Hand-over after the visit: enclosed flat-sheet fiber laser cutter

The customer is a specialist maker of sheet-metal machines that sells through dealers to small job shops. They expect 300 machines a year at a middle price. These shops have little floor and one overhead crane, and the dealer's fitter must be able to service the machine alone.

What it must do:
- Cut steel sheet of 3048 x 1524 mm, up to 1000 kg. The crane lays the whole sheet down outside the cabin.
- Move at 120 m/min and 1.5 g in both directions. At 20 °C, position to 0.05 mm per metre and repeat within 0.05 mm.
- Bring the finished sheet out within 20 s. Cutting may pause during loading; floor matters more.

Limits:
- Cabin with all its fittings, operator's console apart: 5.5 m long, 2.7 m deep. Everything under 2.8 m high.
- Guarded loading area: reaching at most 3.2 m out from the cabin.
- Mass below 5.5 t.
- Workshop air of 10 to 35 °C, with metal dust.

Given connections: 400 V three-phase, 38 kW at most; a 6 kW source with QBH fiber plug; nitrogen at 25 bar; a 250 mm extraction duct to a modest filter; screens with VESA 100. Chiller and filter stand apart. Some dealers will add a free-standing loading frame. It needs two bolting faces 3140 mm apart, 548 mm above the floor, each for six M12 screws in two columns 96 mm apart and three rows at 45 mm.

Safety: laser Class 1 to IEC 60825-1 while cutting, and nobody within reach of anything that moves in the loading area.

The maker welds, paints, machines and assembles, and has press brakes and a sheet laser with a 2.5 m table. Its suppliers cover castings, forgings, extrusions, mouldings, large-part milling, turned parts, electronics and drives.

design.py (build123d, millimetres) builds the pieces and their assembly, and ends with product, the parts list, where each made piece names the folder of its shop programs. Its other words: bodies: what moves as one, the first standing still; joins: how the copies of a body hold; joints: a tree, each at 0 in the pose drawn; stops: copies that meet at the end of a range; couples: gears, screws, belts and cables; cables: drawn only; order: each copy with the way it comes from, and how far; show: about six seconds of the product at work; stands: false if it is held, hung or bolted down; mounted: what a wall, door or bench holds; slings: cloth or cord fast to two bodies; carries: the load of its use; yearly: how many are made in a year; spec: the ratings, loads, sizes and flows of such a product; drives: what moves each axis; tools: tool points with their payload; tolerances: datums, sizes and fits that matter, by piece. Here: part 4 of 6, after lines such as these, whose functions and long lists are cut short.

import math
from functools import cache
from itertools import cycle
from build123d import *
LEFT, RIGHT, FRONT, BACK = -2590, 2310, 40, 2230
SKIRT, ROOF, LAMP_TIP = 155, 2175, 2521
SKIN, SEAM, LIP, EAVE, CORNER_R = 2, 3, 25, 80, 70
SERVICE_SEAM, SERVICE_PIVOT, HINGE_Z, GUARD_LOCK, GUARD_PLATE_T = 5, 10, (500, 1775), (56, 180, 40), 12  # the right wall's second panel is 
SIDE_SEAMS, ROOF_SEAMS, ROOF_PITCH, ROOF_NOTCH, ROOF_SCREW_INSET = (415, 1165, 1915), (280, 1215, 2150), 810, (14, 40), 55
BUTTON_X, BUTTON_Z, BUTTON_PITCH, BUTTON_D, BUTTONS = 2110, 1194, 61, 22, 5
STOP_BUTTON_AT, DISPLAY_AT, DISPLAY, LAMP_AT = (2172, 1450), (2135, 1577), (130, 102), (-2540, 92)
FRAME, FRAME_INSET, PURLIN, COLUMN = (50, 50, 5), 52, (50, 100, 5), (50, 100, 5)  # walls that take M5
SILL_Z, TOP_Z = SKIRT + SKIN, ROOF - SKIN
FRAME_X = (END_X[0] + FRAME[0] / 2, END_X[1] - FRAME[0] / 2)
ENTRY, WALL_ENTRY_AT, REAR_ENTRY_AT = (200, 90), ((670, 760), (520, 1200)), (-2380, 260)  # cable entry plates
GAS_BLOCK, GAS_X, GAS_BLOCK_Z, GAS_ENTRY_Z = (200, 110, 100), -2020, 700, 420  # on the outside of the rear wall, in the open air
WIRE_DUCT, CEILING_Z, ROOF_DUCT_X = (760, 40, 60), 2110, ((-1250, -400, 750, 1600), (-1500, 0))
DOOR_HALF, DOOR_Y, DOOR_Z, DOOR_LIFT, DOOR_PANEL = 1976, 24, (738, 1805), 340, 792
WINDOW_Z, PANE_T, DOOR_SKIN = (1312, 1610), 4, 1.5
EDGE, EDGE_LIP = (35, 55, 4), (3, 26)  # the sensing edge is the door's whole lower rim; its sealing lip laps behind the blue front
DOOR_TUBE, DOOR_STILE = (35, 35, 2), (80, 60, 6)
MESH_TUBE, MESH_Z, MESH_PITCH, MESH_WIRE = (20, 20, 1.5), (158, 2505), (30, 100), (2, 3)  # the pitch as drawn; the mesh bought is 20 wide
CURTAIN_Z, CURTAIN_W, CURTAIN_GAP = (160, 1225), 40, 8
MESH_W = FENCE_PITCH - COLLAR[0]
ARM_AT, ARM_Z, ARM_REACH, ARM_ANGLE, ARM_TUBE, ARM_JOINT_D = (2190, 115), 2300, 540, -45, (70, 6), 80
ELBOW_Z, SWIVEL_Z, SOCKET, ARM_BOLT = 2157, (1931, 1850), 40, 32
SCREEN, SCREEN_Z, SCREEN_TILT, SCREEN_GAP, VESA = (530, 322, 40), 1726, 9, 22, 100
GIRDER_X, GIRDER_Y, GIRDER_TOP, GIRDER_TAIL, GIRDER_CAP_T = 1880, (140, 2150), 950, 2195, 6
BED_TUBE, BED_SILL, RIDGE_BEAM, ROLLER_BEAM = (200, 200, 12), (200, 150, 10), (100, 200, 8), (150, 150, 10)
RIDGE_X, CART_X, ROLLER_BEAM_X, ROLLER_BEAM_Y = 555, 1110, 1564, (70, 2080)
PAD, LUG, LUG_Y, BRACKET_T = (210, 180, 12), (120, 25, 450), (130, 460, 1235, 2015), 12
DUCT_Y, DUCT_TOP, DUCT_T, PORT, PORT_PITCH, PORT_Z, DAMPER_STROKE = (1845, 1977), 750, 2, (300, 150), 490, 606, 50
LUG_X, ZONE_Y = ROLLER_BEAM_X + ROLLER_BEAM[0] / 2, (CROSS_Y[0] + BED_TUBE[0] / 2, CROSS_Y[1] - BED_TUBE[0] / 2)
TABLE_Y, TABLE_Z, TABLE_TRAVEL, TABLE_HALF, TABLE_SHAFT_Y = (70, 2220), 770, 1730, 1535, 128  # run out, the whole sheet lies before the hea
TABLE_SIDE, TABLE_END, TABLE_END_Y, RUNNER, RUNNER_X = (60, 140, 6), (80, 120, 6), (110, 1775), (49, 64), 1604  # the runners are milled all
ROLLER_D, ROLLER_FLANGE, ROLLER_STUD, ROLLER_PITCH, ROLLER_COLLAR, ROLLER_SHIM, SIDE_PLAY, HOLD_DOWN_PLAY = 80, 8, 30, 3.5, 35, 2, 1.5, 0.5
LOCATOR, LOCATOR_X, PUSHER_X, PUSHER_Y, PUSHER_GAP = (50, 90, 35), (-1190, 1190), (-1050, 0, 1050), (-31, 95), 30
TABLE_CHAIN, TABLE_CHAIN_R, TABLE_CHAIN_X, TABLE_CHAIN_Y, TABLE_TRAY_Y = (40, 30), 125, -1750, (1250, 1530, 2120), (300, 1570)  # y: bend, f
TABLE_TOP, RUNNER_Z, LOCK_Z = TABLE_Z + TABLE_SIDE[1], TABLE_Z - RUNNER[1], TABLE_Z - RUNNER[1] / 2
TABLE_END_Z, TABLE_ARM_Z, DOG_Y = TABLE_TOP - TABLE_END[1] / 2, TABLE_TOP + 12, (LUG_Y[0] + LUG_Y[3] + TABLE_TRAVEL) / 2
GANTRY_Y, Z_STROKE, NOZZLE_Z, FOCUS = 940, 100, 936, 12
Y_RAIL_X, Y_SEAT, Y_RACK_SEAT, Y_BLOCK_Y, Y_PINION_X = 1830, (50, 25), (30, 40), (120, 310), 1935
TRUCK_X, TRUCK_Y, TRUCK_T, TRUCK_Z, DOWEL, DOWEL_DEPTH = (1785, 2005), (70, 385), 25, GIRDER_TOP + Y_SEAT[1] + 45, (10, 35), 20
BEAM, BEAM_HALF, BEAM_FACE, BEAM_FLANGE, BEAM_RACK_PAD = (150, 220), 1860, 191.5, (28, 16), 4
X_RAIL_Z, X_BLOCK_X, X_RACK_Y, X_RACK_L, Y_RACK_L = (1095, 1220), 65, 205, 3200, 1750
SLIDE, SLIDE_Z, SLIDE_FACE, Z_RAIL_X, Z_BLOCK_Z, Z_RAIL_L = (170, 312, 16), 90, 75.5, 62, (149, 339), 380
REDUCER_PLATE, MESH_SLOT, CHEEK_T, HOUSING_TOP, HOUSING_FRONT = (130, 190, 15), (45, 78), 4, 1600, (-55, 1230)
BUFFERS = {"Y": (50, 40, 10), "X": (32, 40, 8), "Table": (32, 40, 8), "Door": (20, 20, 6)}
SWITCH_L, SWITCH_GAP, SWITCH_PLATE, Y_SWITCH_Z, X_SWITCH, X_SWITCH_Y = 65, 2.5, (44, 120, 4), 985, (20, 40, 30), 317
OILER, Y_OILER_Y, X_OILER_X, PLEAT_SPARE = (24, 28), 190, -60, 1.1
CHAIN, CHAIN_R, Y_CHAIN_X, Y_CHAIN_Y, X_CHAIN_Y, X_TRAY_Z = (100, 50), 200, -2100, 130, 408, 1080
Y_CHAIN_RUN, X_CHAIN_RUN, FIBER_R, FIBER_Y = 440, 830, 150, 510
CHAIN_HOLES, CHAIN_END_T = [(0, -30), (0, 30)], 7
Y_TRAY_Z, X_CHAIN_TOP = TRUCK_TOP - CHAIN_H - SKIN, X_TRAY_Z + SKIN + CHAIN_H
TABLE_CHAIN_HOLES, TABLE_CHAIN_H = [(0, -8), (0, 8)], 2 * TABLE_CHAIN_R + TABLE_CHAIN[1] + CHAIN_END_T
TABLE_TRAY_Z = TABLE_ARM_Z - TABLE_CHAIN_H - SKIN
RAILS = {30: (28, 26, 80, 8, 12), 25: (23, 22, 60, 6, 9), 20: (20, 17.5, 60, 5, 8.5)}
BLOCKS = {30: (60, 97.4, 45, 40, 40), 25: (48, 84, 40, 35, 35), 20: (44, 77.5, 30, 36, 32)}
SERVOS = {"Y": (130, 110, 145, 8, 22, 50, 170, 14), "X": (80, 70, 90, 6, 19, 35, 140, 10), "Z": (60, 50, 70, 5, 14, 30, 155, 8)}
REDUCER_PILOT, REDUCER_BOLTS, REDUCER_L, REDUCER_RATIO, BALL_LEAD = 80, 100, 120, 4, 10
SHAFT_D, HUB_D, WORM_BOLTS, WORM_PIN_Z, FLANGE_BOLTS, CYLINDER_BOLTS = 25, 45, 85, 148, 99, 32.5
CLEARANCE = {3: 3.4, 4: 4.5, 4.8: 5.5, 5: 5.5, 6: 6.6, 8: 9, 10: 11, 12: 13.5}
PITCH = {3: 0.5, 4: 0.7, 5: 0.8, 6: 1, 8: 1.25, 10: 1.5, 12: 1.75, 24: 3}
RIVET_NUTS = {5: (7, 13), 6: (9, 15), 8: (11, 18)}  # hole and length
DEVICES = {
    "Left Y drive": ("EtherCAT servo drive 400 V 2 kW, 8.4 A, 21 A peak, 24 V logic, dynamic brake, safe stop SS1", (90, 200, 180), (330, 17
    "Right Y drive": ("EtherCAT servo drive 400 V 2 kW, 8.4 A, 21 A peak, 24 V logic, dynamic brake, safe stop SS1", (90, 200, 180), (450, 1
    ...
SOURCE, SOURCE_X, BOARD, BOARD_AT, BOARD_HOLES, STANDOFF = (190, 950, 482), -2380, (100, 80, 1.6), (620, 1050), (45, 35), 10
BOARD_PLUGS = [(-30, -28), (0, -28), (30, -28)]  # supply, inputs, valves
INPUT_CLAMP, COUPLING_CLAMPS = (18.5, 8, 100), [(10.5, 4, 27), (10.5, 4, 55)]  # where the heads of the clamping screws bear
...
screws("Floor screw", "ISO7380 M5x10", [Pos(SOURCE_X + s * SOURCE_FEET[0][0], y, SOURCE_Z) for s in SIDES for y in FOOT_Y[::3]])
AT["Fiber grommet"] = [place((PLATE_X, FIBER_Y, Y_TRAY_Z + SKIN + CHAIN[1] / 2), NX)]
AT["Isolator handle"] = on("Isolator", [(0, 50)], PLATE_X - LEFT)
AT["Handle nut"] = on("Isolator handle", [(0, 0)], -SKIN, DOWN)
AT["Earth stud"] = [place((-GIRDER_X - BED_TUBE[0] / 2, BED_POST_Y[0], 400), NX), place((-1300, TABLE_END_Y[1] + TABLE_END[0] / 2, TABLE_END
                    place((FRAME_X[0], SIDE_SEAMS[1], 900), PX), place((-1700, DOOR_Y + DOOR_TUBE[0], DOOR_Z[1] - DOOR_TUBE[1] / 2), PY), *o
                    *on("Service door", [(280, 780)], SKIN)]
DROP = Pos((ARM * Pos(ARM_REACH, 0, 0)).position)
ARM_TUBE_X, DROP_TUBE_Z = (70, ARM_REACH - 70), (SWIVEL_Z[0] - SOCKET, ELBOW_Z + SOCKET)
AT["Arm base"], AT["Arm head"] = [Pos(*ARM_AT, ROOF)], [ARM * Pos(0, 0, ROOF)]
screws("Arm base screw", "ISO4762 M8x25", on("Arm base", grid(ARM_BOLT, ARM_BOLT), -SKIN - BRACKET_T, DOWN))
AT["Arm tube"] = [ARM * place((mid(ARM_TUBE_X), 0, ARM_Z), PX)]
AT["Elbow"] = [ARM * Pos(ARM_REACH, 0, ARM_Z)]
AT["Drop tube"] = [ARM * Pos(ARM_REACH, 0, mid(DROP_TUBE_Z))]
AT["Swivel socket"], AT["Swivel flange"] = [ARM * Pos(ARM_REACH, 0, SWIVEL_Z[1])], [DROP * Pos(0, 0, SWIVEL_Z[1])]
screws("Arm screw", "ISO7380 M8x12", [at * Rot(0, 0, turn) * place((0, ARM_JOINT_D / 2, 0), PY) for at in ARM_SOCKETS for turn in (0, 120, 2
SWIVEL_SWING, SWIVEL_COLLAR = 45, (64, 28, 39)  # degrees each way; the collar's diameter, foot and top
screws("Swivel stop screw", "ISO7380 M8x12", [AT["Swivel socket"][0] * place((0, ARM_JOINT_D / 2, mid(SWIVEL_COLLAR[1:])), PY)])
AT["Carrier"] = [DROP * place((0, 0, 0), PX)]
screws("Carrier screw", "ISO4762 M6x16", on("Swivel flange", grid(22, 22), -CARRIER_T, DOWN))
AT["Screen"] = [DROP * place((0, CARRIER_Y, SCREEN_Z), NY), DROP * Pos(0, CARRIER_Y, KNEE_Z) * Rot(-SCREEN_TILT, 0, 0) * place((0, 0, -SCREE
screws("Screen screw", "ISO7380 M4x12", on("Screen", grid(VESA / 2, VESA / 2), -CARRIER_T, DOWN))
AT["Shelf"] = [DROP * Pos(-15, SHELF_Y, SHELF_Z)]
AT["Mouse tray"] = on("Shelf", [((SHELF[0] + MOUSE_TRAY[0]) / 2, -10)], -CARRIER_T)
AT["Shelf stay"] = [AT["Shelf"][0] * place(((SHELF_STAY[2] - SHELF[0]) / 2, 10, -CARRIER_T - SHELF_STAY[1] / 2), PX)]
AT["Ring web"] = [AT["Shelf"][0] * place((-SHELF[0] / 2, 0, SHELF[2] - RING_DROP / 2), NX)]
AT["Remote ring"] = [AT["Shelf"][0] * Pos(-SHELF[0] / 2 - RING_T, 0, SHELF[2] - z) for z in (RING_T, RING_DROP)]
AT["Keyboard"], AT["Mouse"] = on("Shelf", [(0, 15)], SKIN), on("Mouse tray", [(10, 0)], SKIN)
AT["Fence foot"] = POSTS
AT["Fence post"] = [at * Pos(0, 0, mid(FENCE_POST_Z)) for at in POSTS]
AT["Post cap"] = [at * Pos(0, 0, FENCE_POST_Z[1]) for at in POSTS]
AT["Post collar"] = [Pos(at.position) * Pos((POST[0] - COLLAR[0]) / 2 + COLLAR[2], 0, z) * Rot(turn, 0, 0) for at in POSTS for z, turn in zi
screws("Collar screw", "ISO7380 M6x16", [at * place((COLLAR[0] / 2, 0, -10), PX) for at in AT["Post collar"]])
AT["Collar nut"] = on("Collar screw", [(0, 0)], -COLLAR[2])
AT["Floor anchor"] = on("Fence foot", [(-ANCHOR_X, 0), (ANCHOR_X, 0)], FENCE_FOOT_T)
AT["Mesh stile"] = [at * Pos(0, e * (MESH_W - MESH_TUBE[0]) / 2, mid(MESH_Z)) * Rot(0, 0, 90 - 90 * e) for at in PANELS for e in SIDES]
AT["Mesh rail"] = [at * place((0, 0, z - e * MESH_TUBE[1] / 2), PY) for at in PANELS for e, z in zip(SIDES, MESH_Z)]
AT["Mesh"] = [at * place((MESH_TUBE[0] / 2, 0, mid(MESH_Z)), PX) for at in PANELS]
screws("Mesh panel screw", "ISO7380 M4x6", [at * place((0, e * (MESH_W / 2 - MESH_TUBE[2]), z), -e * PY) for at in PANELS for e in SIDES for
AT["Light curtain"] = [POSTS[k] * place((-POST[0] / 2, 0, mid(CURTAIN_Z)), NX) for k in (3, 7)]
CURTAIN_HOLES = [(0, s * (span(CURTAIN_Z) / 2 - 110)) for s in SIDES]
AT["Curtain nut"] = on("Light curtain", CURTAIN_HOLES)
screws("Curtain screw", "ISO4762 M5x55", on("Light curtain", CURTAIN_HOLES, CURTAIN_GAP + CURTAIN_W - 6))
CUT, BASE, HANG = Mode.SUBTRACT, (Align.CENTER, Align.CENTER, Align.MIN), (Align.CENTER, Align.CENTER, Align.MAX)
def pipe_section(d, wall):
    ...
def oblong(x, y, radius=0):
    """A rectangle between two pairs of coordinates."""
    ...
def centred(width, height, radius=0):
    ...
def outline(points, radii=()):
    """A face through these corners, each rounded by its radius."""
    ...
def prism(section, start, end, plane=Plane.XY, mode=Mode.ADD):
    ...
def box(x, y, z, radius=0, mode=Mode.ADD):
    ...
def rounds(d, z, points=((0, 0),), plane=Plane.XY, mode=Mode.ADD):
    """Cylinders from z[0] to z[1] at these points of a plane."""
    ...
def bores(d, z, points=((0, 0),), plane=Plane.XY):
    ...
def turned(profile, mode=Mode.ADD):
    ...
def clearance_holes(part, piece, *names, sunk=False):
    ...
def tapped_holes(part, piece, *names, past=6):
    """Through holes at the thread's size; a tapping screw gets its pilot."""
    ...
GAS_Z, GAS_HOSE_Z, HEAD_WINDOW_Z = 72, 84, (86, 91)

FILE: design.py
def make_latch_spindle():
    with BuildPart() as p:
        rounds(14, (-4, LATCH_DEPTH))
        prism(centred(8.2, 8.2), LATCH_DEPTH, LATCH_DEPTH + TONGUE_T - 0.2)
        bores(6, (LATCH_DEPTH - 10, LATCH_DEPTH + TONGUE_T))
    return p.part


def make_push_button():
    with BuildPart() as p:
        turned([(0, -40), (11, -40), (11, 0), (14.5, 0), (14.5, 6), (11, 8), (0, 8)])
    return p.part


def make_stop_button():
    with BuildPart() as p:
        turned([(0, -45), (11, -45), (11, 0), (16, 0), (16, 14), (10, 16), (10, 20), (20, 20), (20, 28), (14, 33), (0, 34)])
    return p.part


def make_display():
    with BuildPart() as p:
        prism(centred(*DISPLAY, 4), 0, 12)
        rounds(BUTTON_D, (-35, 0))
    return p.part


LAMP_H, LAMP_D = 165, 36


def make_lamp_stalk():
    top = LAMP_TIP - ROOF - LAMP_H
    with BuildPart() as p:
        turned([(3.5, -10), (6, -10), (6, 0), (26, 0), (26, 12), (10, 30), (10, top - 50), (LAMP_D / 2, top - 40), (LAMP_D / 2, top), (3.5, top)])
    return p.part


def make_signal_lamp():
    with BuildPart() as p:
        rounds(LAMP_D, (LAMP_TIP - ROOF - LAMP_H, LAMP_TIP - ROOF))
        fillet(p.edges().sort_by(Axis.Z)[-1], 5)
    return p.part


def make_grommet(hole, bore, wall):
    r = hole / 2
    with BuildPart() as p:
        turned([(bore / 2, -wall - 2), (r, -wall - 2), (r + 1, -wall), (r, -wall), (r, 0), (r + 2, 0), (r + 2, 2), (bore / 2, 2)])
    return p.part


def make_work_light():
    with BuildPart() as p:
        prism(centred(890, 40, 4), 0, 3)
        prism(centred(820, 40, 4), 3, 32)
        clearance_holes(p, "Work light", "Ceiling screw")
    return p.part


def make_camera():
    with BuildPart() as p:
        prism(centred(110, 40, 6), 0, 3)
        rounds(70, (3, 35))
        with Locations((0, 0, 38)):
            Sphere(30)
        clearance_holes(p, "Camera", "Ceiling screw")
    return p.part


def make_wire_duct():
    length, width, depth = WIRE_DUCT
    with BuildPart() as p:
        prism(centred(length + 36, width), 0, 2)
        for s in SIDES:
            with BuildSketch() as fingers:
                with Locations(*((x, s * (width / 2 - 1)) for x in row(round(length / 40), 40))):
                    Rectangle(24, 2)
            prism(fingers.sketch, 2, depth)
        bores(5.5, (0, 2), DUCT_HOLES)
    return p.part


WALL_WAYS = [(x, y, 12) for y in row(4, 18) for x in row(12, 15.5)]
REAR_WAYS = [(x, 0, d) for x, d in zip(row(4, 40), (11, 31, 21, 21))]  # air, mains, the source's water
GAS_WAYS = [(x, 0, d) for x, d in zip(row(5, 30), (7, 7, 11, 7, 7))]  # the head's water, assist gas, the valves' two cables


def make_entry(ways):  # a membrane shuts each way until a cable is pushed through it
    with BuildPart() as p:
        prism(centred(ENTRY[0] + 44, ENTRY[1], 8), 0, 4)
        prism(centred(*ENTRY, 8), 4, 16)
        for size in sorted({d for *_, d in ways}):
            bores(size, (0, 16), [(x, y) for x, y, d in ways if d == size])
        bores(5.5, (0, 4), ENTRY_HOLES)
    return p.part


def make_laser_source():
    width, length, height = SOURCE
    with BuildPart() as p:
        prism(centred(width, length, 6), 0, height)
        for y in (SOURCE_FEET[0][1], SOURCE_FEET[1][1]):
            box((-width / 2 - 26, width / 2 + 26), (y - 22, y + 22), (0, 4))
        for z in (60, height - 60):  # handles
            box((-60, 60), (-length / 2 - 30, -length / 2), (z - 6, z + 6), 4)
        bores(CLEARANCE[5], (0, 4), SOURCE_FEET)
    return p.part


# ================================================================ Bought: support arm, screens, mesh and light curtain
ARM_BORE, ARM_SEAT = 56, ARM_TUBE[0] + 0.1


def make_arm_base():
    with BuildPart() as p:
        turned([(22, 0), (62, 0), (62, 12), (30, 12), (30, 45), (38, 45), (38, 55), (30, 55), (30, 85), (22, 85)])
        for plane in (Plane.XZ, Plane.YZ):
            for s in SIDES:
                prism(outline([(s * 28, 12), (s * 60, 12), (s * 28, 42)]), -3, 3, plane)
        bores(8, (0, 12), grid(ARM_BOLT, ARM_BOLT))
    return p.part


def make_arm_head():
    axis = [(0, ARM_Z - ROOF)]
    with BuildPart() as p:
        rounds(ARM_JOINT_D + 2, (55, axis[0][1] + 44))
        fillet(p.edges().sort_by(Axis.Z)[-1], 8)
        rounds(ARM_JOINT_D, (0, ARM_TUBE_X[0] + SOCKET), axis, Plane.YZ)
        bores(60.04, (55, axis[0][1] + 32))
        bores(ARM_BORE, (0, ARM_TUBE_X[0]), axis, Plane.YZ)
        bores(ARM_SEAT, (ARM_TUBE_X[0], ARM_TUBE_X[0] + SOCKET), axis, Plane.YZ)
        clearance_holes(p, "Arm head", "Arm screw")
    return p.part


def make_elbow():
    reach, drop = ARM_REACH - ARM_TUBE_X[1] + SOCKET, ARM_Z - ELBOW_Z
    with BuildPart() as p:
        with BuildLine(Plane.XZ):
            FilletPolyline((-reach, 0), (0, 0), (0, -drop), radius=55)
        with BuildSketch(Plane.YZ.offset(-reach)):
            Circle(ARM_JOINT_D / 2)
            Circle(ARM_BORE / 2, mode=CUT)
        sweep()
        bores(ARM_SEAT, (-reach, SOCKET - reach), plane=Plane.YZ)
        bores(ARM_SEAT, (-drop, SOCKET - drop))
        clearance_holes(p, "Elbow", "Arm screw")
    return p.part


def make_swivel_socket():
    top, (d, foot, crown) = SWIVEL_Z[0] - SWIVEL_Z[1], SWIVEL_COLLAR
    with BuildPart() as p:
        prism(pipe_section(ARM_JOINT_D, 14.98), 20, top)
        bores(d + 0.1, (foot, crown + 0.1))
        bores(ARM_SEAT, (top - SOCKET, top))
        clearance_holes(p, "Swivel socket", "Arm screw")
        tapped_holes(p, "Swivel socket", "Swivel stop screw", past=0)
    return p.part


def make_swivel_flange():
    """The stop screw's tip runs in a notch of its collar."""
    d, foot, crown = SWIVEL_COLLAR
    notch = SWIVEL_SWING + 8.1
    with BuildPart() as p:
        rounds(d, (foot, crown))
        with Locations(Pos(0, 0, foot) * Rot(0, 0, ARM_ANGLE + 90 - notch)):
            Cylinder(d, crown - foot, 2 * notch, align=None, mode=CUT)
        rounds(50, (0, crown))
        rounds(ARM_JOINT_D, (0, 19.9))
        bores(36, (0, crown))
        bores(6, (0, 15), grid(22, 22))
    return p.part


def make_screen():
    width, height, depth = SCREEN
    with BuildPart() as p:
        prism(centred(width - 120, height - 80, 20), 0, depth - 14)
        prism(centred(width, height, 6), depth - 14, depth)
        prism(centred(width - 12, height - 16), depth - 1, depth, mode=CUT)
        bores(4, (0, 10), grid(VESA / 2, VESA / 2))
    return p.part


def make_keyboard():
    with BuildPart() as p:
        prism(centred(380, 130, 6), 0, 14)
        with BuildSketch(Plane.XY.offset(14)):
            with GridLocations(22, 22, 16, 5):
                Rectangle(18, 18)
        extrude(amount=5)
    return p.part


def make_mouse():
    with BuildPart() as p:
        prism(centred(62, 110, 28), 0, 32)
        fillet(p.faces().sort_by(Axis.Z)[-1].edges(), 20)
    return p.part


def make_mesh():
    """Welded wire; its round wires are drawn square, and 30 apart instead of 20"""
    (across, up), (upright, level) = MESH_PITCH, MESH_WIRE
    columns, rows = int((MESH_W - 10) // across), round(span(MESH_Z) / up)
    with BuildPart() as p:
        with GridLocations(0, (span(MESH_Z) - MESH_TUBE[1]) / rows, 1, rows + 1):
            Box(MESH_W - 4, level, level, align=BASE)
        with Locations((0, 0, level)):
            with GridLocations(across, 0, columns + 1, 1):
                Box(upright, span(MESH_Z) - 10, upright, align=BASE)
    return p.part


def make_light_curtain():
    with BuildPart() as p:
        prism(oblong((-CURTAIN_W / 2, CURTAIN_W / 2), (CURTAIN_GAP, CURTAIN_GAP + CURTAIN_W), 5), -span(CURTAIN_Z) / 2, span(CURTAIN_Z) / 2, Plane.XZ)
        rounds(30, (0, CURTAIN_GAP), CURTAIN_HOLES)
        box((-9, 9), (130 - span(CURTAIN_Z) / 2, span(CURTAIN_Z) / 2 - 130), (CURTAIN_GAP + CURTAIN_W - 1, CURTAIN_GAP + CURTAIN_W), mode=CUT)  # the beams' window
        clearance_holes(p, "Light curtain", "Curtain screw", sunk=True)
    return p.part


# ================================================================ Parts list
WHITE, BLACK, GRAPHITE, NAVY, YELLOW, GREY = (f"{colour} paint" for colour in ("#ececef", "#151517", "#232327", "#1c2b57", "#f2ae1c", "#45484e"))
TUBE, PLATE, SHEET_STEEL, TOOL_PLATE = "structural steel S355", "mild steel S235", "steel DC01", "aluminium 6061-T6"
PIECES = {}


def names(text):
    return [name.strip() for name in text.split(",")]


def made(text, material, finish, folder=None):
    for name in names(text):
        PIECES[name] = {"folder": folder or name.lower().replace(" ", "_"), "material": material, "finish": finish}


def bought(text, what, grams=(), material="steel", finish="steel", threads=(), **words):
    """Several names are the parts of one unit, or the same unit in several places; the first has the threads."""
    for k, name in enumerate(names(text)):
        PIECES[name] = {"bought": what, "material": material, "finish": finish, **words}
        if grams:
            PIECES[name]["grams"] = grams[k]
        if threads and not k:
            PIECES[name]["threads"] = list(threads)


def thread(d, z, points=((0, 0),), male=False, pitch=None, plane=Plane.XY):
    ends = [[list(plane.from_local_coords((x, y, end))) for end in z] for x, y in points]
    return [{"male": male, "d": d, "pitch": pitch or PITCH[d], "from": start, "to": end} for start, end in ends]


made("Bed sill, Bed post, Girder, Cross beam, Ridge beam, Roller beam", TUBE, GREY)
made("Table side, Table front, Table back", TUBE, NAVY)
made("Bearer, Comb", PLATE, NAVY)
made("Foot plate, Rail pad, Girder cap, Roller lug, Bearing bracket, Gearbox bracket", PLATE, GREY)
made("Rail seat, Rack seat, Slat", PLATE, "steel")
made("Dog, Z stop bar", PLATE, "blackened steel")
made("Ridge shield, Side shield, Front shield", TUBE, "steel")
made("Duct back, Outlet duct back, Duct front, Duct end, Damper, Outlet flange, Outlet, Cart tray, Cart end", SHEET_STEEL, GRAPHITE)
made("Cart handle", PLATE, GRAPHITE)
made("Locating block, Side locating block", "steel C45", "blackened steel")
made("Table shaft, Door shaft", "steel C45", "steel")
made("Runner", "wear steel 450 HB", "steel")
made("Y stop, X stop, Table stop, Door stop, Y striker, X striker", TOOL_PLATE, "aluminium")
made("Left truck, Right truck, Reducer plate, Carriage, Motor shelf, Slide, Nut housing, Screw bracket, Lantern", TOOL_PLATE, "aluminium")
made("Beam", "aluminium 6063-T6", "light grey paint")
made("Beam end plate", "aluminium 5052-H32", BLACK)
made("Cheek, Z cover", "aluminium 5052-H32", NAVY)
made("Y tray, X tray, Table tray", SHEET_STEEL, BLACK)
made("Y chain arm, X chain arm, Table chain arm, Switch plate", PLATE, BLACK)
made("End sill, Rear sill, Left front rail, Right front sill, Left outrigger, Right outrigger, Frame post, Left column, Right column, Cabinet post, Cabinet rail,"
     "Left top rail, Right top rail, Rear top rail, Front purlin, Middle purlin, Roof stay, Header rail, Arm plate, Hanger, Guide lug, Seam strip", PLATE, GREY)
made("Front gutter, Rear gutter", SHEET_STEEL, GREY)
made("Door stile, Door beam, Door mullion, Window bar", PLATE, GRAPHITE)
made("Door end skin, Door lower skin, Door upper skin", SHEET_STEEL, GRAPHITE)
made("Side panel, Service door, Corner panel, Switch panel, Rear panel, Outlet panel, Service panel, Left pillar, Left pillar cap, Left pillar foot, Right pillar, Right pillar cap,"
     "Right pillar foot, Cabinet eave, Cabinet door, Roof panel, Roof end panel, Roof strip", SHEET_STEEL, WHITE)
made("Left header, Middle header, Header strip", SHEET_STEEL, BLACK)
made("Right header, Left apron, Right apron, Apron stay, Shelf, Mouse tray", SHEET_STEEL, NAVY)
made("Recess collar, Shelf stay, Ring web", PLATE, NAVY)
made("Carrier, Remote ring", TUBE, NAVY)
made("Latch tongue", PLATE, "zinc steel")
made("Drive plate, Mains plate, Cabinet floor, Cabinet strip", "galvanised steel DX51D", "zinc steel")
made("Valve board", "FR4", "green plastic")
made("Arm tube, Drop tube", TOOL_PLATE, WHITE)
made("Fence foot, Fence post, Post cap, Post collar", PLATE, YELLOW)
made("Mesh stile, Mesh rail", PLATE, BLACK)

# Every screw on the gantry, the table, the door and the console's arm is set with thread locker.
for name, (size, *_) in SCREWS.items():
    PIECES[name] = {"bought": size}
for text, size in (("Foot nut", "ISO4032 M24"), ("Beam dowel", f"ISO2338 {DOWEL[0]}x{DOWEL[1]}"), ("Mesh washer", "ISO7089 M8"),
                   ("Y switch nut, Z switch nut, Table switch nut", "ISO4035 M8x1"),
                   ("Table set screw, Door set screw", "ISO4026 M6x6"), ("Standoff", "STANDOFF M3x12")):
    PIECES.update({name: {"bought": size} for name in names(text)})
bought("Table pin, Door pin", f"spring pin ISO 8752, 8 x {HUB_D}", material="spring steel")
bought("Roller shim", "pack of shims DIN 988, 2 thick in all")
bought("Roller nut", "hexagon nut M30 of the track roller", finish="zinc steel", threads=thread(ROLLER_STUD, (0, 24), pitch=ROLLER_PITCH))
bought("Door block washer", "large washer ISO 7093, 5.3 x 15 x 1.2", finish="zinc steel")
for name, d in (("Rack nut", 8), ("Collar nut", 6), ("Curtain nut", 5)):
    bought(name, f"blind rivet nut M{d} with flush head", finish="zinc steel", threads=thread(d, (0, -RIVET_NUTS[d][1])))
bought("Earth stud", "flanged weld stud M6x16 with ring terminal, lock washer and nut")
bought("Levelling foot", "levelling foot 150, stud M24, 30 kN", finish="dark grey paint", threads=thread(24, (190, 60), male=True))
bought("Floor anchor", "concrete screw anchor 12 x 100", finish="zinc steel")

# ---- Guides, racks and bearings
for axis, size in (("Y", 30), ("X", 25), ("Z", 20), ("Door", 20)):
    _, _, height, along, across = BLOCKS[size]
    d = RAILS[size][3]
    kind = "sliding guide size 20 with self-aligning polymer liners, two fixed and two floating blocks" if axis == "Door" else f"ball guide size {size}, preloaded, hardened and ground"
    bought(f"{axis} block, {axis} rail", f"profile rail {kind}, for the {axis} axis", threads=thread(d, (height, height - d - 4), grid(along / 2, across / 2)))
PIECES["Floating block"] = dict(PIECES["Door block"])
for axis in "YX":
    bought(f"{axis} rack, {axis} pinion", f"helical rack and pinion set, module 2, 30 teeth, hardened and ground, for the {axis} axis")
    bought(f"{axis} reducer, {axis} reducer input, {axis} reducer output", f"planetary reducer size 90, {REDUCER_RATIO}:1, 3 arcmin, for a {SERVOS[axis][0]} flange",
           [3800, 500, 290], finish="black paint", threads=thread(6, (0, 12), square(REDUCER_BOLTS)) + thread(SERVOS[axis][3], (REDUCER_L, REDUCER_L - 20), square(SERVOS[axis][2])))
    PIECES[f"{axis} reducer input"]["threads"] = thread(6, (0.5, 16), [INPUT_CLAMP[::2]], plane=Plane.XZ)
for axis, rating, grams in (("Y", "1.8 kW, 11.5 N m to 1500 rpm, 28.7 N m peak", [8300, 320]), ("X", "1 kW, 3.2 N m, 9.5 N m peak", [3100, 200]), ("Z", "400 W, 1.27 N m, 3.8 N m peak, 24 V brake", [1700, 105])):
    bought(f"{axis} motor, {axis} motor shaft", f"AC servo motor 400 V {rating}, 3000 rpm at most, absolute encoder", grams, finish="black paint")
for axis in ("Table", "Door"):
    bought(f"{axis} rack, {axis} pinion", f"spur rack and pinion set, module 3, 30 teeth, hardened, for the {axis.lower()}")
    bought(f"{axis} gearmotor, {axis} gearmotor sleeve", "worm gearmotor size 50, 30:1, 400 V 0.75 kW with brake and encoder, 85 N m, hollow shaft 25", [16000, 1000],
           "aluminium", "#3c5f9a paint", thread(8, (0, 16), square(WORM_BOLTS)))
    bought(f"{axis} bearing ring, {axis} bearing", "flange ball bearing unit UCFL205, sealed", threads=thread(6, (-19, -SHAFT_D / 2), [(0, 31.5)], plane=Plane.XZ))
bought("Track roller stud, Track roller", "flanged track roller 80 with sealed roller bearing, 47 kN, stud M30 with eccentric collar", threads=thread(ROLLER_STUD, (-58, 1 - ROLLER_SHIM - LUG[1]), male=True, pitch=ROLLER_PITCH))
bought("Castor, Castor wheel", "fixed castor 75 to weld on, 150 kg", [290, 260])
bought("Ball screw, Ball nut", "ground ball screw 16 x 10 with preloaded nut, end machined", threads=thread(12, (14, 3), male=True, pitch=1))
bought("Screw bearing, Screw bearing ring", "pair of angular-contact ball bearings 7001, 12 x 28 x 16")
bought("Screw lock nut", "precision lock nut M12x1", threads=thread(12, (11, 3), pitch=1))
bought("Coupling", "metal bellows coupling 10 to 14 with clamping hubs, 4.5 N m", [70], "aluminium", "aluminium", thread(4, (0.5, 12), [at[::2] for at in COUPLING_CLAMPS], plane=Plane.XZ))
for axis, (d, length, stud) in BUFFERS.items():
    kind, grams = {50: ("cellular polyurethane buffer, 130 J in 25 mm,", 90), 32: ("cellular polyurethane buffer, 45 J in 25 mm,", 40), 20: ("rubber buffer", 14)}[d]
    bought(f"{axis} buffer", f"{kind} {d} x {length}, stud M{stud}", [grams], "rubber", "black rubber", thread(stud, (-2 * stud, 0), male=True))
for axis in ("Y", "Z", "Table"):
    bought(f"{axis} limit switch", "inductive switch M8x1 for all metals, 24 V, 6 mm, with keyed plug", [20], "brass", "nickel", thread(8, (0, 1 - SWITCH_L), male=True, pitch=1))
bought("X limit switch", "inductive block switch for all metals, 24 V, 8 mm, with keyed plug", [35], "PBT-GF30", "yellow plastic")
bought("Rack oiler", "felt rack oiler 24 with metering valve, stud M6", [25], "PA6", "red plastic", thread(6, (-10, 0), male=True))
bought("Lock cylinder, Lock pin", "pneumatic locating cylinder 32 x 25 with hardened taper pin 20 and position switch, 6 bar", [280, 170], "aluminium", "aluminium",
       thread(6, (0, 14), grid(CYLINDER_BOLTS / 2, CYLINDER_BOLTS / 2)))
PIECES["Lock pin"].update(material="steel", finish="steel")
bought("Damper cylinder, Damper rod", "pneumatic cylinder ISO 21287 with non-rotating rod, 32 x 50, 6 bar", [380, 130], "aluminium", "aluminium", thread(6, (0, 14), grid(CYLINDER_BOLTS / 2, CYLINDER_BOLTS / 2)))
PIECES["Damper rod"]["threads"] = thread(6, (-DAMPER_ROD_L - 2.8, 14 - DAMPER_ROD_L))
bought("Pusher cylinder, Pusher", "twin-rod pneumatic cylinder 25 x 75, 6 bar", [680, 300], "aluminium", "aluminium")
bought("Oil pump", "central oil pump 24 V 12 W, 0.3 l, with timer", [1100], "PA6", "light grey plastic")
bought("Y bellows, Mirrored Y bellows, X bellows", "fireproof pleated way cover, cloth on end frames", [800, 800, 1900], "fabric", "black fabric")
for axis, grams, (width, height), radius, holes in (("Y", [2300, 300], CHAIN, CHAIN_R, CHAIN_HOLES), ("X", [3400, 300], CHAIN, CHAIN_R, CHAIN_HOLES),
                                                    ("Table", [900, 120], TABLE_CHAIN, TABLE_CHAIN_R, TABLE_CHAIN_HOLES)):
    bought(f"{axis} chain, {axis} chain end", f"drag chain {width} x {height}, radius {radius}, with steel end brackets, for the {axis} axis", grams, "PA6-GF30", "black plastic",
           thread(6, (0, -8), holes, plane=Plane.XZ))
    PIECES[f"{axis} chain end"].update(material="steel", finish="zinc steel", threads=thread(6, (0, 0.5 - CHAIN_END_T), holes))

# ---- Laser
bought("Cutting head, Focus lens, Head window", "autofocus fiber cutting head 6 kW, f 150, focus motor 24 V 2 A", [3400, 60, 8], "aluminium", "black paint",
       thread(34, (20, 28.2), male=True, pitch=1) + thread(35, (354, 336), male=True, pitch=1))
for name in ("Focus lens", "Head window"):
    PIECES[name].update(material="glass", finish="clear")
bought("Ceramic ring", "ceramic nozzle holder 30, M14", [22], "ceramic", "white plastic", thread(14, (11, 20), pitch=1))
bought("Lock ring", "lock ring M34x1 for the nozzle holder", material="stainless steel 304", threads=thread(34, (28, 20), pitch=1))
bought("Nozzle", "cutting nozzle 28, M14, bore 2", material="copper", finish="copper", threads=thread(14, (17, 11), male=True, pitch=1))
bought("Fiber plug", "QBH plug of the process fiber", [450], "stainless steel 304")
bought("Fiber nut", "locking nut M35x1 of the QBH socket", material="stainless steel 304", threads=thread(35, (340, 356), pitch=1))
bought("Height amplifier", "capacitive height preamplifier 24 V 1 W", [150], "aluminium", "aluminium")
bought("Laser source", "fiber laser source 6 kW, 400 V 18 kW, water cooled, with interlock input", [95000], finish="light grey paint")
bought("Sheet", "steel sheet 3048 x 1524 x 3", prop=True)

# ---- Fittings and electrics
bought("Pane", "laser protection pane OD 6 at 1070 nm, 4 thick", material="acrylic", finish="#1f4a1c plastic")
bought("Keyhole window", "laser protection pane OD 6 at 1070 nm, 3 thick, dark, cut to size", material="acrylic", finish="#33363c plastic")
bought("Sensing edge", "sensing edge 35 x 55 with sealing lip, 24 V, 8k2, self-adhesive", [3400], "rubber", "black rubber")
bought("Service hinge, Service hinge leaf", "concealed steel hinge with a leaf to weld on, stops at 90 degrees", finish="zinc steel")
bought("Guard lock", "magnetic guard lock 24 V 6 W, holds 500 N, two monitored channels", [600], "PBT-GF30", "yellow plastic")
bought("Guard plate", "steel armature of the guard lock, to weld on", finish=WHITE)
bought("Gas valves", "assist gas block IP65, 25 bar: oxygen regulator set by 0 to 10 V with pressure sensor, three solenoid valves 24 V 8 W, shut without current", [3600], finish="aluminium")
bought("Door switch", "inductive safety switch for all metals, 24 V, 6 mm, two channels", [40], "PBT-GF30", "yellow plastic")
bought("Hinge pin leaf, Hinge eye leaf", "cabinet hinge 80, opens 120 degrees", finish="black paint")
bought("Latch, Latch spindle", "quarter-turn cabinet lock with detent", material="zinc", finish="chrome", threads=thread(BUTTON_D, (18, 0), male=True, pitch=1.5))
PIECES["Latch spindle"]["threads"] = thread(6, (LATCH_DEPTH + TONGUE_T - 0.2, LATCH_DEPTH - 10))
for name in ("Latch nut", "Button nut", "Handle nut"):
    bought(name, "panel nut M22x1.5", material="brass", finish="nickel", threads=thread(BUTTON_D, (0, 6), pitch=1.5))
bought("Isolator handle", "lockable rotary handle with extension shaft", [220], "PA6", "red plastic", thread(BUTTON_D, (-14, 0), male=True, pitch=1.5))
for name, what, grams, finish in (("Push button", "lit push button 22, 24 V 0.5 W", 45, "steel"), ("Stop button", "emergency stop button 22, two opening contacts 24 V", 80, "red plastic"),
                                  ("Display", "status display 24 V 4 W for a 22 hole", 260, "black plastic")):
    bought(name, what, [grams], "PA6", finish, thread(BUTTON_D, (-20, 0), male=True, pitch=1.5))
bought("Lamp stalk, Signal lamp", "LED signal tower 24 V 3 W on a stalk, M12x1", [120, 110], "PC", "grey plastic", thread(12, (-10, 0), male=True, pitch=1))
PIECES["Signal lamp"]["finish"] = "#6fae4a plastic"
bought("Grommet", "grommet for a 14 hole in 5 mm", material="rubber", finish="black rubber")
bought("Fiber grommet", "slit grommet for a 50 hole in 2 mm", material="rubber", finish="black rubber")
bought("Work light", "LED machine light 24 V 18 W", [900], "aluminium", "white plastic")
bought("Camera", "dome camera 24 V 5 W, Ethernet", [350], "ABS", "white plastic")
for name, (what, _, _, grams, finish) in DEVICES.items():
    bought(name, what, [grams], finish=finish)
for name in ("Wire duct", "Roof duct"):
    bought(name, "slotted wire duct 40 x 60", material="PVC", finish="grey plastic")
for name, ways in (("Wall entry", WALL_WAYS), ("Rear entry", REAR_WAYS), ("Gas entry", GAS_WAYS)):
    bought(name, f"cable entry plate with {len(ways)} black grommets and strain relief", material="PA6", finish="black plastic")
bought("Arm base, Arm head", "top-mounted joint of a 70 mm support arm, with friction brake and stops", material="aluminium", finish=WHITE, threads=thread(8, (0, 12), grid(ARM_BOLT, ARM_BOLT)))
bought("Elbow", "elbow of a 70 mm support arm", material="aluminium", finish=WHITE)
bought("Swivel flange, Swivel socket", "swivel coupling of a 70 mm support arm, with friction brake and stops", material="aluminium", finish=WHITE, threads=thread(6, (0, 15), grid(22, 22)))
PIECES["Swivel socket"]["threads"] = thread(8, (-ARM_JOINT_D / 2, -SWIVEL_COLLAR[0] / 2), [(0, mid(SWIVEL_COLLAR[1:]))], plane=Plane.XZ)
bought("Screen", "24 inch touch screen 24 V 25 W, VESA 100", [3800], "ABS", "black plastic", thread(4, (0, 10), grid(VESA / 2, VESA / 2)))
bought("Keyboard", "wireless keyboard", [550], "ABS", "black plastic")
bought("Mouse", "wireless mouse", [90], "ABS", "black plastic")
bought("Mesh", "welded wire mesh 20 x 100, cut to size", finish=BLACK)
bought("Light curtain", "safety light curtain type 4, 24 V 6 W, 1050 high; one sends and one receives", [1300], "aluminium", YELLOW)


# ================================================================ Cables and hoses
# The ties that hold them to bed, frame and gantry are left off
def cable(d, finish, *legs):
    """Each leg is a body and corners on it; a corner is rounded by its fourth number, or by 3.5 diameters."""
    corners = [(body, Vector(*tuple(p)[:3]), tuple(p)[3] if len(tuple(p)) > 3 else 3.5 * d) for body, points in legs for p in points]
    ways = [(b[1] - a[1]).normalized() for a, b in zip(corners, corners[1:])]
    through = [(corners[0][0], corners[0][1], ways[0])]
    for (body, at, radius), before, after in zip(corners[1:-1], ways, ways[1:]):
        reach = radius * math.tan(math.radians(before.get_angle(after)) / 2)
        for point, way in ((at - before * reach, before), (at + after * reach, after)):
            if (point - through[-1][1]).length > 1:
                through.append((body, point, way))
    through.append((corners[-1][0], corners[-1][1], ways[-1]))
    return {"d": d, "finish": finish, "through": [[body, [round(v, 2) for v in at], [round(v, 4) for v in way]] for body, at, way in through]}

def spot(piece, point, k=0):
    return tuple((AT[piece][k] * Pos(point)).position)


LANE_X, DUCT_X, DUCT_Z, UNDER_X = PLATE_X - 235, PLATE_X - 30, 1560, -2165
PLUGS = {name: cycle(row(size[0] // 16, 12)) for name, (_, size, *_) in DEVICES.items()}
FIBER_LANE, EARTH = (0, -1), "#a5c42a plastic"
FREE_WAYS, CHAIN_WAYS = [iter(WALL_WAYS) for _ in WALL_ENTRY_AT], iter([(x, z) for z in (-11, -1, 9) for x in row(7, 12) if (x, z) != FIBER_LANE])
Y_LANE_Z, X_LANE_Z, X_LANE_Y, LINE_Z = Y_TRAY_Z + SKIN + CHAIN[1] / 2, X_TRAY_Z + SKIN + CHAIN[1] / 2, GANTRY_Y + X_CHAIN_Y, HOUSING_TOP + 30
TRAY_Y, TRAY_Z = GANTRY_Y + BEAM_FACE + BEAM[0] + 9, X_TRAY_Z + 30  # between the beam and the X chain


def plug(unit):
    """From the next free plug of a unit in the cabinet out to the lane in front of the units."""
    x, y, z = spot(unit, (next(PLUGS[unit]), 0, DEVICES[unit][1][2]))
    return [(x, y, z), (LANE_X, y, z)]


def wire(d, a, b, finish="grey rubber"):
    """Between two units of the cabinet, through the wire duct."""
    start, end = (plug(unit) if isinstance(unit, str) else unit for unit in (a, b))
    (_, y0, z0), (_, y1, z1) = start[-1], end[-1]
    if abs(y1 - y0) < 7 * d or d > 12:
        return cable(d, finish, ("frame", start + end[::-1]))
    return cable(d, finish, ("frame", start + [(LANE_X, y0, DUCT_Z), (DUCT_X, y0, DUCT_Z), (DUCT_X, y1, DUCT_Z), (LANE_X, y1, DUCT_Z)] + end[::-1]))


def through_wall(start, x, k=0):
    """From the cabinet through the next free way of the lower or upper wall entry, as far as x."""
    _, y, z = spot("Wall entry", (*next(FREE_WAYS[k])[:2], 0), k)
    start = plug(start) if isinstance(start, str) else start
    lane, front, level = start[-1]
    return start + [(lane, front, SOURCE_TOP - 20)] * (level < SOURCE_TOP - 120) + [(lane, y, z), (x, y, z)]


def low(d, unit, points, finish="black rubber", more=()):
    """Out through the wall and along the left side of the bed to the first of these points."""
    start = through_wall(unit, UNDER_X)
    return cable(d, finish, ("frame", start + [(UNDER_X, points[0][1], start[-1][2]), (UNDER_X, *points[0][1:])] + points), *more)


def high(d, unit, points, more=(), finish="black rubber"):
    """Out through the wall and along the roof ducts to the first of these points."""
    (x, y, _), start = points[0], through_wall(unit, UNDER_X, 1)
    return cable(d, finish, ("frame", start + [(UNDER_X, start[-1][1], CEILING_Z), (UNDER_X, y, CEILING_Z), (x, y, CEILING_Z)] + points), *more)


def y_loop(across, up):
    """The bend of a lane in the Y chain."""
    radius = CHAIN_R - up
    return [(Y_CHAIN_X + across, GANTRY_Y + Y_CHAIN_Y + Y_CHAIN_RUN + radius, Y_LANE_Z + up + rise, radius) for rise in (0, 2 * radius)]


def x_loop(across, up):
    radius = CHAIN_R - up
    return [(X_CHAIN_RUN + radius, X_LANE_Y + across, X_LANE_Z + up + rise, radius) for rise in (0, 2 * radius)]


def through_x_chain(lane):
    bend = x_loop(*lane)
    return [("gantry", bend), ("carriage", [(-80, *bend[1][1:3])])]


def chained(d, start, ends, finish="black rubber", to_carriage=False):
    """Through the Y chain to the gantry, and through the X chain to the carriage."""
    lane = next(CHAIN_WAYS)
    bend, y = y_loop(*lane), GANTRY_Y + Y_CHAIN_Y
    (x, _, low_z, _), (*_, high_z, _), (_, lane_y, lane_z, _) = *bend, x_loop(*lane)[0]
    start = start(x) if callable(start) else through_wall(start, x)
    legs = [("frame", start + [(x, y - 190, start[-1][2]), (x, y - 80, low_z), *bend]), ("gantry", [(x, y - 90, high_z, 32), (x, y - 90, lane_z, 32), (x, lane_y, lane_z)])]
    return cable(d, finish, *legs, *(through_x_chain(lane) if to_carriage else ()), *ends)


def motor_leads(drive, axis, k, approach):
    frame, length = SERVOS[axis][0], SERVOS[axis][6]
    ends = [[spot(f"{axis} motor", (0, frame / 2 + out, length - down), k) for out in (60, 16)] for down in (75, 45)]
    return [chained(d, drive, [("gantry" if axis == "Y" else "carriage", approach(*end[0]) + end)], finish, axis != "Y") for d, finish, end in zip((11 if axis == "Z" else 10, 7), ("orange rubber", "green rubber"), ends)]


def over_housing(x, y):
    """From the X chain over the Z housing, past the Z motor and under the door's gearmotor."""
    return [(-80, X_LANE_Y, LINE_Z)] + [(75, GANTRY_Y + 330, LINE_Z)] * (x > 0) + [(x, y, LINE_Z)]


def on_head(*points):
    return [spot("Cutting head", point) for point in points]


def to_head(d, start, finish, *points):
    """Down from above to these points of the cutting head, with slack for the Z stroke."""
    return chained(d, start, [("carriage", over_housing(*on_head(*points)[0][:2])), ("slide", on_head(*points))], finish, True)


def from_rear(k, y):
    """From outside through a way of the rear entry, forward as far as y."""
    x, _, z = spot("Rear entry", (*REAR_WAYS[k][:2], 0))
    return [(x, BACK + 16, z), (x, y, z)]


def behind_source(k, z):
    """From the rear entry between the source and the wall to the front of the cabinet."""
    start = from_rear(k, 1900)
    return start + [(DUCT_X, 1750, z), (DUCT_X, 590, z), (LANE_X + 20, 590, z)]


def gas_way(k, y):
    return spot("Gas entry", (*GAS_WAYS[k][:2], y - BACK))


def from_gas_block(k):
    """From a port of the gas block down to its way of the gas entry, still outside."""
    x, face = gas_way(k, BACK)[0], BACK + GAS_BLOCK[2]
    return [(x, face, GAS_BLOCK_Z), (x, face + 50, GAS_BLOCK_Z), gas_way(k, face + 50)]


def under_y_tray(k, start):
    """From the gas entry forward under the Y chain's tray and round its front end, outside the cabinet."""
    level, turn = Y_TRAY_Z - 60, Y_TRAY_Y[0] - 60
    return lambda x: start + [gas_way(k, 2120), (x, 1950, level), (x, turn, level), (x, turn, Y_LANE_Z + 15)]


SOURCE_BACK, SOURCE_FRONT, SOURCE_TOP = mid(GIRDER_Y) + SOURCE[1] / 2, mid(GIRDER_Y) - SOURCE[1] / 2, SOURCE_Z + SOURCE[2]
BOARD_PLUG = [[spot("Valve board", (*at, BOARD[2])), (LANE_X, *spot("Valve board", (*at, 0))[1:])] for at in BOARD_PLUGS]


def to_source(y):
    return [(SOURCE_X, y, SOURCE_TOP), (SOURCE_X, y, SOURCE_TOP + 150), (LANE_X - 30, y, SOURCE_TOP + 270)]


def supply_cables():
    servos, starters = ("Left Y drive", "Right Y drive", "X drive", "Z drive"), ("Door starter", "Table starter")
    mains, (x, y, z) = from_rear(1, 1730), spot("Isolator", (15, 0, DEVICES["Isolator"][1][2]))
    cables = [cable(30, "black rubber", ("frame", mains + [(mains[0][0], 1730, 1400), (LANE_X - 30, y, 1520), (LANE_X - 30, y, z), (x, y, z)]))]
    for d, a, b in ((30, "Isolator", "Breakers"), (13, "Breakers", "Mains filter"), (13, "Mains filter", "Contactors"), (13, "Contactors", "Drive breakers"),
                    *((9, "Drive breakers", unit) for unit in servos + starters), (7, "Breakers", "Power supply"), (9, "Power supply", "Terminals"),
                    *((6, "Terminals", unit) for unit in ("Computer", "Bus terminal", "Safety controller", "Height controller", *servos)),
                    *((6, "Safety controller", unit) for unit in ("Contactors", "Bus terminal", "Dump valve", BOARD_PLUG[0], *servos, *starters)),
                    *((6, "Bus terminal", unit) for unit in (BOARD_PLUG[1], "Air valves", "Height controller", *starters)),
                    (6, "Computer", "Bus terminal"), *((6, a, b) for a, b in zip(("Computer", *servos), servos))):
        cables.append(wire(d, a, b))
    cables += [low(6, unit, [(gas_way(k, BACK)[0], 2030, GAS_ENTRY_Z), *from_gas_block(k)[::-1]], "grey rubber") for k, unit in ((3, BOARD_PLUG[2]), (4, "Bus terminal"))]
    cables += [cable(d, "grey rubber", ("frame", plug(unit) + to_source(y)[::-1])) for d, unit, y in ((23, "Breakers", 1420), (6, "Safety controller", 990), (6, "Computer", 900))]
    cooler = spot("Air conditioner", (0, 150, DEVICES["Air conditioner"][1][2] - 12))
    cables.append(cable(7, "grey rubber", ("frame", plug("Breakers") + [(cooler[0] - 50, 1750, 1400), (cooler[0] - 50, *cooler[1:]), cooler])))
    cables += [cable(20, "blue rubber", ("frame", from_rear(k, SOURCE_BACK))) for k in (2, 3)]  # the source's cooling water
    cables.append(cable(10, "blue rubber", ("frame", behind_source(0, 370) + plug("Dump valve")[::-1])))
    cables.append(wire(10, "Dump valve", "Air valves", "blue rubber"))
    return cables


def to_table(d, unit, across, finish, points):
    """Under the table's tray to the fixed end of its drag chain, through it, and over the arm to the back of the table."""
    x, (bend, fixed, moving), level = TABLE_CHAIN_X + across, TABLE_CHAIN_Y, TABLE_TRAY_Z + SKIN + TABLE_CHAIN[1] / 2
    under, top, over, inside, behind = TABLE_TRAY_Z - 70 + across, level + 2 * TABLE_CHAIN_R, TABLE_ARM_Z + 38, 45 - TABLE_HALF + across, moving + 60 + across
    loop = [(x, bend - TABLE_CHAIN_R, z, TABLE_CHAIN_R) for z in (level, top)]
    return low(d, unit, [(x, 475, under), (x, fixed + 130, under), (x, fixed + 130, level), *loop], finish,
               [("table", [(x, behind, top), (x, behind, over), (inside, behind, over), (inside, behind, points[0][2]), (inside, *points[0][1:]), *points])])


def earth_wires():
    bed, table, frame, door, *cabinet, service = ([spot("Earth stud", (0, 0, out), k) for out in (60, 16)] for k in range(len(AT["Earth stud"])))
    wires = [wire(8, "Isolator", "Terminals", EARTH), low(6, "Terminals", bed, EARTH), cable(6, EARTH, ("frame", plug("Terminals") + frame)),
             to_table(6, "Terminals", 0, EARTH, table),
             high(5, "Terminals", [(2170, ROOF_SEAMS[1] - 65, service[0][2]), (2170, *service[0][1:])], [("service door", service[1:])], EARTH),
             high(5, "Terminals", [(door[0][0], ROOF_SEAMS[0] + 70, 2040), (door[0][0], 210, 2040), (door[0][0], 210, 1900)], [("door", door)], EARTH),
             to_head(5, "Terminals", EARTH, (72, 50, 230), (72, SLIDE_FACE - 3, 230))]
    return wires + [cable(5, EARTH, ("frame", plug("Terminals") + [(LANE_X, stud[0][1] - s * 90, 1000)]), (f"{side} cabinet door", stud)) for s, side, stud in zip(SIDES, ("front", "rear"), cabinet)]


def along_beam(up):
    return [(-1900, X_LANE_Y, TRAY_Z), (-1600, TRAY_Y, TRAY_Z + up), (1650, TRAY_Y, TRAY_Z + up)]


def gantry_cables():
    cables = motor_leads("Left Y drive", "Y", 0, lambda x, y, z: [(Y_CHAIN_X + 80, y + 90, z)])
    cables += motor_leads("Right Y drive", "Y", 1, lambda x, y, z: along_beam(0) + [(1800, y + 90, z)])
    cables += motor_leads("X drive", "X", 0, lambda x, y, z: [])
    cables += motor_leads("Z drive", "Z", 0, lambda x, y, z: [(-80, y + 120, z)])
    z_switch = spot("Z limit switch", (0, 0, -SWITCH_L))
    cables.append(chained(5, "Bus terminal", [("carriage", over_housing(*z_switch[:2]) + [z_switch])], to_carriage=True))
    for k, s in enumerate(SIDES):
        x, y, z = spot("X limit switch", (s * X_SWITCH[0] / 2, 0, X_SWITCH[2] / 2), k)
        over = [(x + s * 50, TRAY_Y, TRAY_Z + 20), (x + s * 50, TRAY_Y, z), (x + s * 50, y, z), (x, y, z)]
        cables.append(chained(4, "Bus terminal", [("gantry", along_beam(20)[:1 + k] + over)]))
    x, y, z = spot("Oil pump", (42, 0, 80))
    return cables + [chained(5, "Bus terminal", [("gantry", along_beam(40) + [(1800, TRAY_Y + 50, z), (x + 60, TRAY_Y + 50, z), (x + 60, y, z), (x, y, z)])])]


def head_lines():
    """The fiber, water in series through both of the head's circuits, assist gas, focus motor and height sensor."""
    def wide(*points):
        return [(*point, FIBER_R) for point in points]

    (x, _, low_z, _), (*_, high_z, _) = y_loop(*FIBER_LANE)
    (*_, lane_z, _), (*_, top_z, _) = x_loop(*FIBER_LANE)
    outlet, turn, over, crown = x - 2 * FIBER_R - 10, GANTRY_Y + Y_CHAIN_Y - FIBER_R - 30, high_z + 2 * FIBER_R, LINE_Z + 40
    fiber = cable(10, "yellow rubber", ("frame", wide((outlet, SOURCE_FRONT, low_z), (outlet, FIBER_Y, low_z), (x, FIBER_Y, low_z)) + y_loop(*FIBER_LANE)),
                  ("gantry", wide((x, turn, high_z), (x, turn, over), (x, X_LANE_Y, over), (-1880, X_LANE_Y, over), (-1600, X_LANE_Y, lane_z)) + x_loop(*FIBER_LANE)),
                  ("carriage", wide((-330, X_LANE_Y, top_z), (-330, GANTRY_Y + 110, crown), (0, GANTRY_Y, crown))), ("slide", on_head((0, 0, 470))))
    return [fiber, to_head(6, under_y_tray(0, [gas_way(0, BACK + 16)]), "blue rubber", (51, -12, 282)),
            to_head(6, under_y_tray(1, [gas_way(1, BACK + 16)]), "blue rubber", (80, -5, 150), (57, -5, 150)),
            cable(6, "blue rubber", ("slide", on_head((51, 10, 282), (51, 10, 320), (100, 20, 320), (100, 20, 222), (57, -5, 222)))),
            to_head(10, under_y_tray(2, from_gas_block(2)), "blue rubber", (96, 0, GAS_HOSE_Z), (57, 0, GAS_HOSE_Z)), to_head(7, "Terminals", "black rubber", (49, 55, 314)),
            to_head(6, "Height controller", "black rubber", (-66, 10, 255), (-66, 39.5, 255)),
            cable(4, "black rubber", ("slide", on_head((-66, 39.5, 245), (-66, 20, 245), (-75, 0, 150), (-75, 0, 58), (-54, 0, 58))))]


def oil_lines():
    """Each block and each rack oiler has a metering valve; the lines go on from block to block."""
    def line(*legs):
        return cable(4, "white plastic", *legs)

    side, beside, level = Y_RAIL_X - BLOCKS[30][0] / 2, TRUCK_X[0] - 15, TRUCK_Z - 15
    front, rear, behind = *(GANTRY_Y + y for y in Y_BLOCK_Y), GANTRY_Y + TRUCK_Y[1] + 15
    (x, y, z), inner = spot("Oil pump", (42, -12, 20)), spot("Oil pump", (-42, -15, 20))
    lines = [line(("gantry", [inner, (beside, inner[1], z), (beside, inner[1], level), (side, inner[1], level)])),
             line(("gantry", [(x, y, z), (x + 50, y, z), (x + 50, behind, z), (-beside, behind, z), (-beside, behind, level), (-beside, rear + 15, level), (-side, rear + 15, level)]))]
    lines += [line(("gantry", [(s * out, y, level) for out, y in ((side, front + 15), (beside, front + 15), (beside, rear - 15), (side, rear - 15))])) for s in SIDES]
    lane, way, half = next(CHAIN_WAYS), (OIL_WAY[0], GANTRY_Y + OIL_WAY[1]), BLOCKS[25][0] / 2
    (_, lane_y, lane_z, _), (*_, top_z, _) = x_loop(*lane)
    lines.append(line(("gantry", [(x, y + 24, z + 20), (x + 40, y + 24, z + 20), (x + 40, TRAY_Y + 70, z + 20), (1800, TRAY_Y + 70, TRAY_Z + 30), (1650, TRAY_Y, TRAY_Z + 30),
                                  (-120, TRAY_Y, TRAY_Z + 30), (-120, lane_y, lane_z)]), *through_x_chain(lane), ("carriage", [(*way, top_z), (*way, X_RAIL_Z[1] + half)])))
    left, right = (spot("Rack oiler", (-s * OILER[0] / 2, 0, 12), k) for k, s in enumerate(SIDES))
    out, felt = x + 50, spot("Rack oiler", (0, OILER[0] / 2, 16), 2)
    lines += [line(("gantry", [(x, y + 8, z - 8), (out, y + 8, z - 8), (out, y + 8, right[2]), (out, *right[1:]), right])),
              line(("gantry", [(-beside + 30, behind, z), (-out, behind, z), (-out, behind, left[2]), (-out, *left[1:]), left])),
              line(("carriage", [(-20, lane_y, top_z), (felt[0], lane_y, top_z), (felt[0], lane_y, felt[2]), felt]))]
    lines += [line(("carriage", [(s * X_BLOCK_X, way[1], X_RAIL_Z[1] - half), (s * X_BLOCK_X, way[1], X_RAIL_Z[0] + half)])) for s in SIDES]
    return lines + [line(("carriage", [(s * (X_BLOCK_X - BLOCKS[25][1] / 2), way[1] - 12, X_RAIL_Z[1]) for s in SIDES]))]


def bed_cables():
    cables, under, beside = [], GIRDER_TOP - BED_TUBE[1] - 50, -LUG_X - LUG[1] - 55
    for k, lane in enumerate((210, 2030)):
        x, y, z = spot("Y limit switch", (0, 0, -SWITCH_L), k)
        cables.append(low(4, "Bus terminal", [(x - 16, y, under), (x - 16, y, z), (x, y, z)]))
        x, y, z = spot("Table limit switch", (0, 0, -SWITCH_L), k)
        cables.append(low(4, "Bus terminal", [(beside, lane, under - 140), (beside, y, under - 140), (beside, y, z), (x, y, z)]))
    for d, finish, front in ((10, "black rubber", 0), (6, "green rubber", 25)):  # motor with brake, and encoder, both before the cutting area
        x, y, z = spot("Table gearmotor", (30, 140 + front, 195))
        cables.append(low(d, "Table starter", [(-1720, 210, 410 - front), (-1600, y, 410 - front), (x - 110, y, 410 - front), (x - 110, y, z), (x, y, z)], finish))
    for n, (d, unit, finish) in enumerate(((6, "Air valves", "blue rubber"), (6, "Air valves", "blue rubber"), (4, "Bus terminal", "black rubber"))):
        # Two hoses and the switch's cable go to the left lock cylinder, and on behind the bed to the right one.
        (x, y, z), level, rear = spot("Lock cylinder", (0, 0, 10 + 13 * n)), 520 + 10 * n, ROLLER_BEAM_Y[1] + 20
        cables.append(low(d, unit, [(x, 475, level), (x, y - 120, level), (x, y - 120, z), (x, y - 23, z)], finish))
        half = [(x, y + 23, z), (x, y + 120, z), (x, y + 120, level), (x, rear, level), (x, rear, 300 + 10 * n)]
        cables.append(cable(d, finish, ("frame", half + [(-a, b, c) for a, b, c in half[::-1]])))
    for e in (0, 1):  # to push and to pull
        for k, port in enumerate(PORTS):
            x, y, z = port + 30 * e, DUCT_Y[1] + 90, 420 - 10 * k
            cables.append(low(8, "Air valves", [(x - 140, 2030 + 12 * e, z), (x - 40, y + 50 + 12 * e, z), (x - 40, y + 50, PORT_Z - 15), (x - 15, y + 50, PORT_Z + 15), (x - 15, y, PORT_Z + 15)], "blue rubber"))
        x, back, z = PUSHER_X[0] - 22 * e, TABLE_END_Y[1] + PUSHER_Y[1], TABLE_TOP + 9 + 14 * e
        cables.append(to_table(8, "Air valves", 18 * e - 9, "blue rubber", [(x, back + 40, 820 + 10 * e), (x, back + 40, z), (x, back, z)]))
        cables += [cable(6, "blue rubber", ("table", [(a + 22, back, z), (a + 22, back + 25, z), (b - 22, back + 25, z), (b - 22, back, z)])) for a, b in zip(PUSHER_X, PUSHER_X[1:])]
    for k, s in enumerate(SIDES):
        x, y, z = spot("Light curtain", (0, -span(CURTAIN_Z) / 2, 26), k)
        rear = [(s * 1720, 2030, 130), (s * 1720, 20, 130)]
        cables.append(low(5, "Safety controller", rear + [(x, 20, 130), (x, y, 130), (x, y, z)]))
    return cables


def roof_cables():
    behind, below = ROOF_SEAMS[0] + 70, TOP_Z - PURLIN[1] - 35

    def front(d, unit, x, y, z, points, more=()):
        return high(d, unit, [(x, behind, below), (x, y, below), (x, y, z), *points], more)

    x, y, z = spot("Door gearmotor", (50, 155, 195))
    cables = [front(10, "Door starter", x + 70, y, z, [(x, y, z)]), front(6, "Door starter", x + 50, y + 25, z, [(x, y + 25, z)])]  # motor with brake, and encoder
    x, y, z = spot("Guard lock", (-GUARD_LOCK[0] / 2, GUARD_LOCK[1] / 2, GUARD_LOCK[2] / 2))
    cables.append(high(5, "Safety controller", [(FRAME_X[1] - 30, behind, below), (FRAME_X[1] - 30, y, below), (x, y, below - 100), (x, y, z)]))
    cables += [front(5, unit, x, 180, z, [(x, y, z)]) for unit, (x, y, z) in (("Safety controller", spot("Stop button", (0, 0, -45))), ("Bus terminal", spot("Display", (0, 0, -35))),
                                                                             ("Terminals", spot("Push button", (0, 0, -40), BUTTONS - 1)), ("Safety controller", spot("Door switch", (12.5, 0, 4))))]
    for k in range(BUTTONS - 1):
        cables.append(cable(3, "black rubber", ("frame", [spot("Push button", (0, e * 5, z), n) for n, e, z in ((k, 1, -40), (k, 1, -60), (k + 1, -1, -60), (k + 1, -1, -40))])))
    x, y, z = spot("Door switch", (12.5, 0, 4), 1)
    cables.append(high(5, "Bus terminal", [(x, behind, below), (x, 200, below), (x, 200, z), (x, y, z)]))
    edge_y, edge_z = DOOR_Y + DOOR_TUBE[0] + 15, STILE_Z[0] - 15
    cables.append(front(4, "Safety controller", -1760, 210, 1900, [], [("door", [(-1760, edge_y, 1780), (-1760, edge_y, edge_z), (-1760, DOOR_Y - DOOR_SKIN + EDGE[0], edge_z)])]))
    for k in range(2):
        x, y, z = spot("Work light", (0, 0, 18), k)
        cables.append(high(6, "Terminals", [(x, y - 65, z), (x, y - 20, z)]))
    x, y, z = spot("Camera", (0, 0, 20))
    cables.append(high(6, "Computer", [(x, y + 110, z), (x, y + 35, z)]))
    (x, y, z), side = spot("Camera", (0, 0, 20), 1), FRAME_X[1] - 15
    cables.append(high(6, "Computer", [(side, behind, below), (side, y - 300, below), (x, y - 110, z), (x, y - 35, z)]))
    x, y, z = spot("Lamp stalk", (0, 0, -10))
    cables.append(cable(4, "black rubber", ("frame", plug("Terminals") + [(LANE_X, LAMP_CABLE_Y, CEILING_Z - 100), (LANE_X, LAMP_CABLE_Y, TOP_MID), (x, LAMP_CABLE_Y, TOP_MID), (x, y, TOP_MID), (x, y, z)])))
    for k, s in enumerate(SIDES):
        drop, end = tuple((DROP * Pos(6 * s, 0, 0)).position)[:2], spot("Screen", (0, 0, 0), k)
        base = (ARM_AT[0] + 6 * s, ARM_AT[1])
        cables.append(high(8, "Computer", [(base[0], behind, below), (*base, below)],
                           [("arm", [(*base, ARM_Z), (*drop, ARM_Z, 55)]), ("console", [(*drop, spot("Screen", (0, 0, -45), k)[2]), end])]))
    return cables


# ================================================================ Bodies, joins and order of assembly
PLACED = {}


def copies(name, piece):
    PLACED[name] = [at * piece for at in AT[name]]
    return PLACED[name]


def every(text, *numbers):
    """The copies of these pieces: all of them, or those with these numbers."""
    return [f"{name}-{k}" for name in names(text) for k in numbers or range(1, len(AT[name]) + 1)]


@cache
def bounds(name):
    return [shape.bounding_box(optimal=False) for shape in PLACED.get(name, ())]


def touching(kind, *pairs):
    """Joins each copy of the first piece to the copies of the others that it touches."""
    joins = []
    for first, others in pairs:
        for other in names(others):
            for i, a in enumerate(bounds(first)):
                for j, b in enumerate(bounds(other)):
                    near = all(lo < hi + 0.2 for lo, hi in zip((*a.min, *b.min), (*b.max, *a.max)))
                    if near and (first != other or i < j) and PLACED[first][i].distance_to(PLACED[other][j]) < 0.2:
                        joins.append([f"{first}-{i + 1}", f"{other}-{j + 1}", kind])
    return joins


def put(things, way=None, travel=400):
    step = {"put": every(things) if isinstance(things, str) else things}
    return [{**step, "from": [round(v, 4) for v in way], "travel": travel} if way else step]


def each(things, way, travel=400):
    return [step for copy in (every(things) if isinstance(things, str) else things) for step in put([copy], way, travel)]
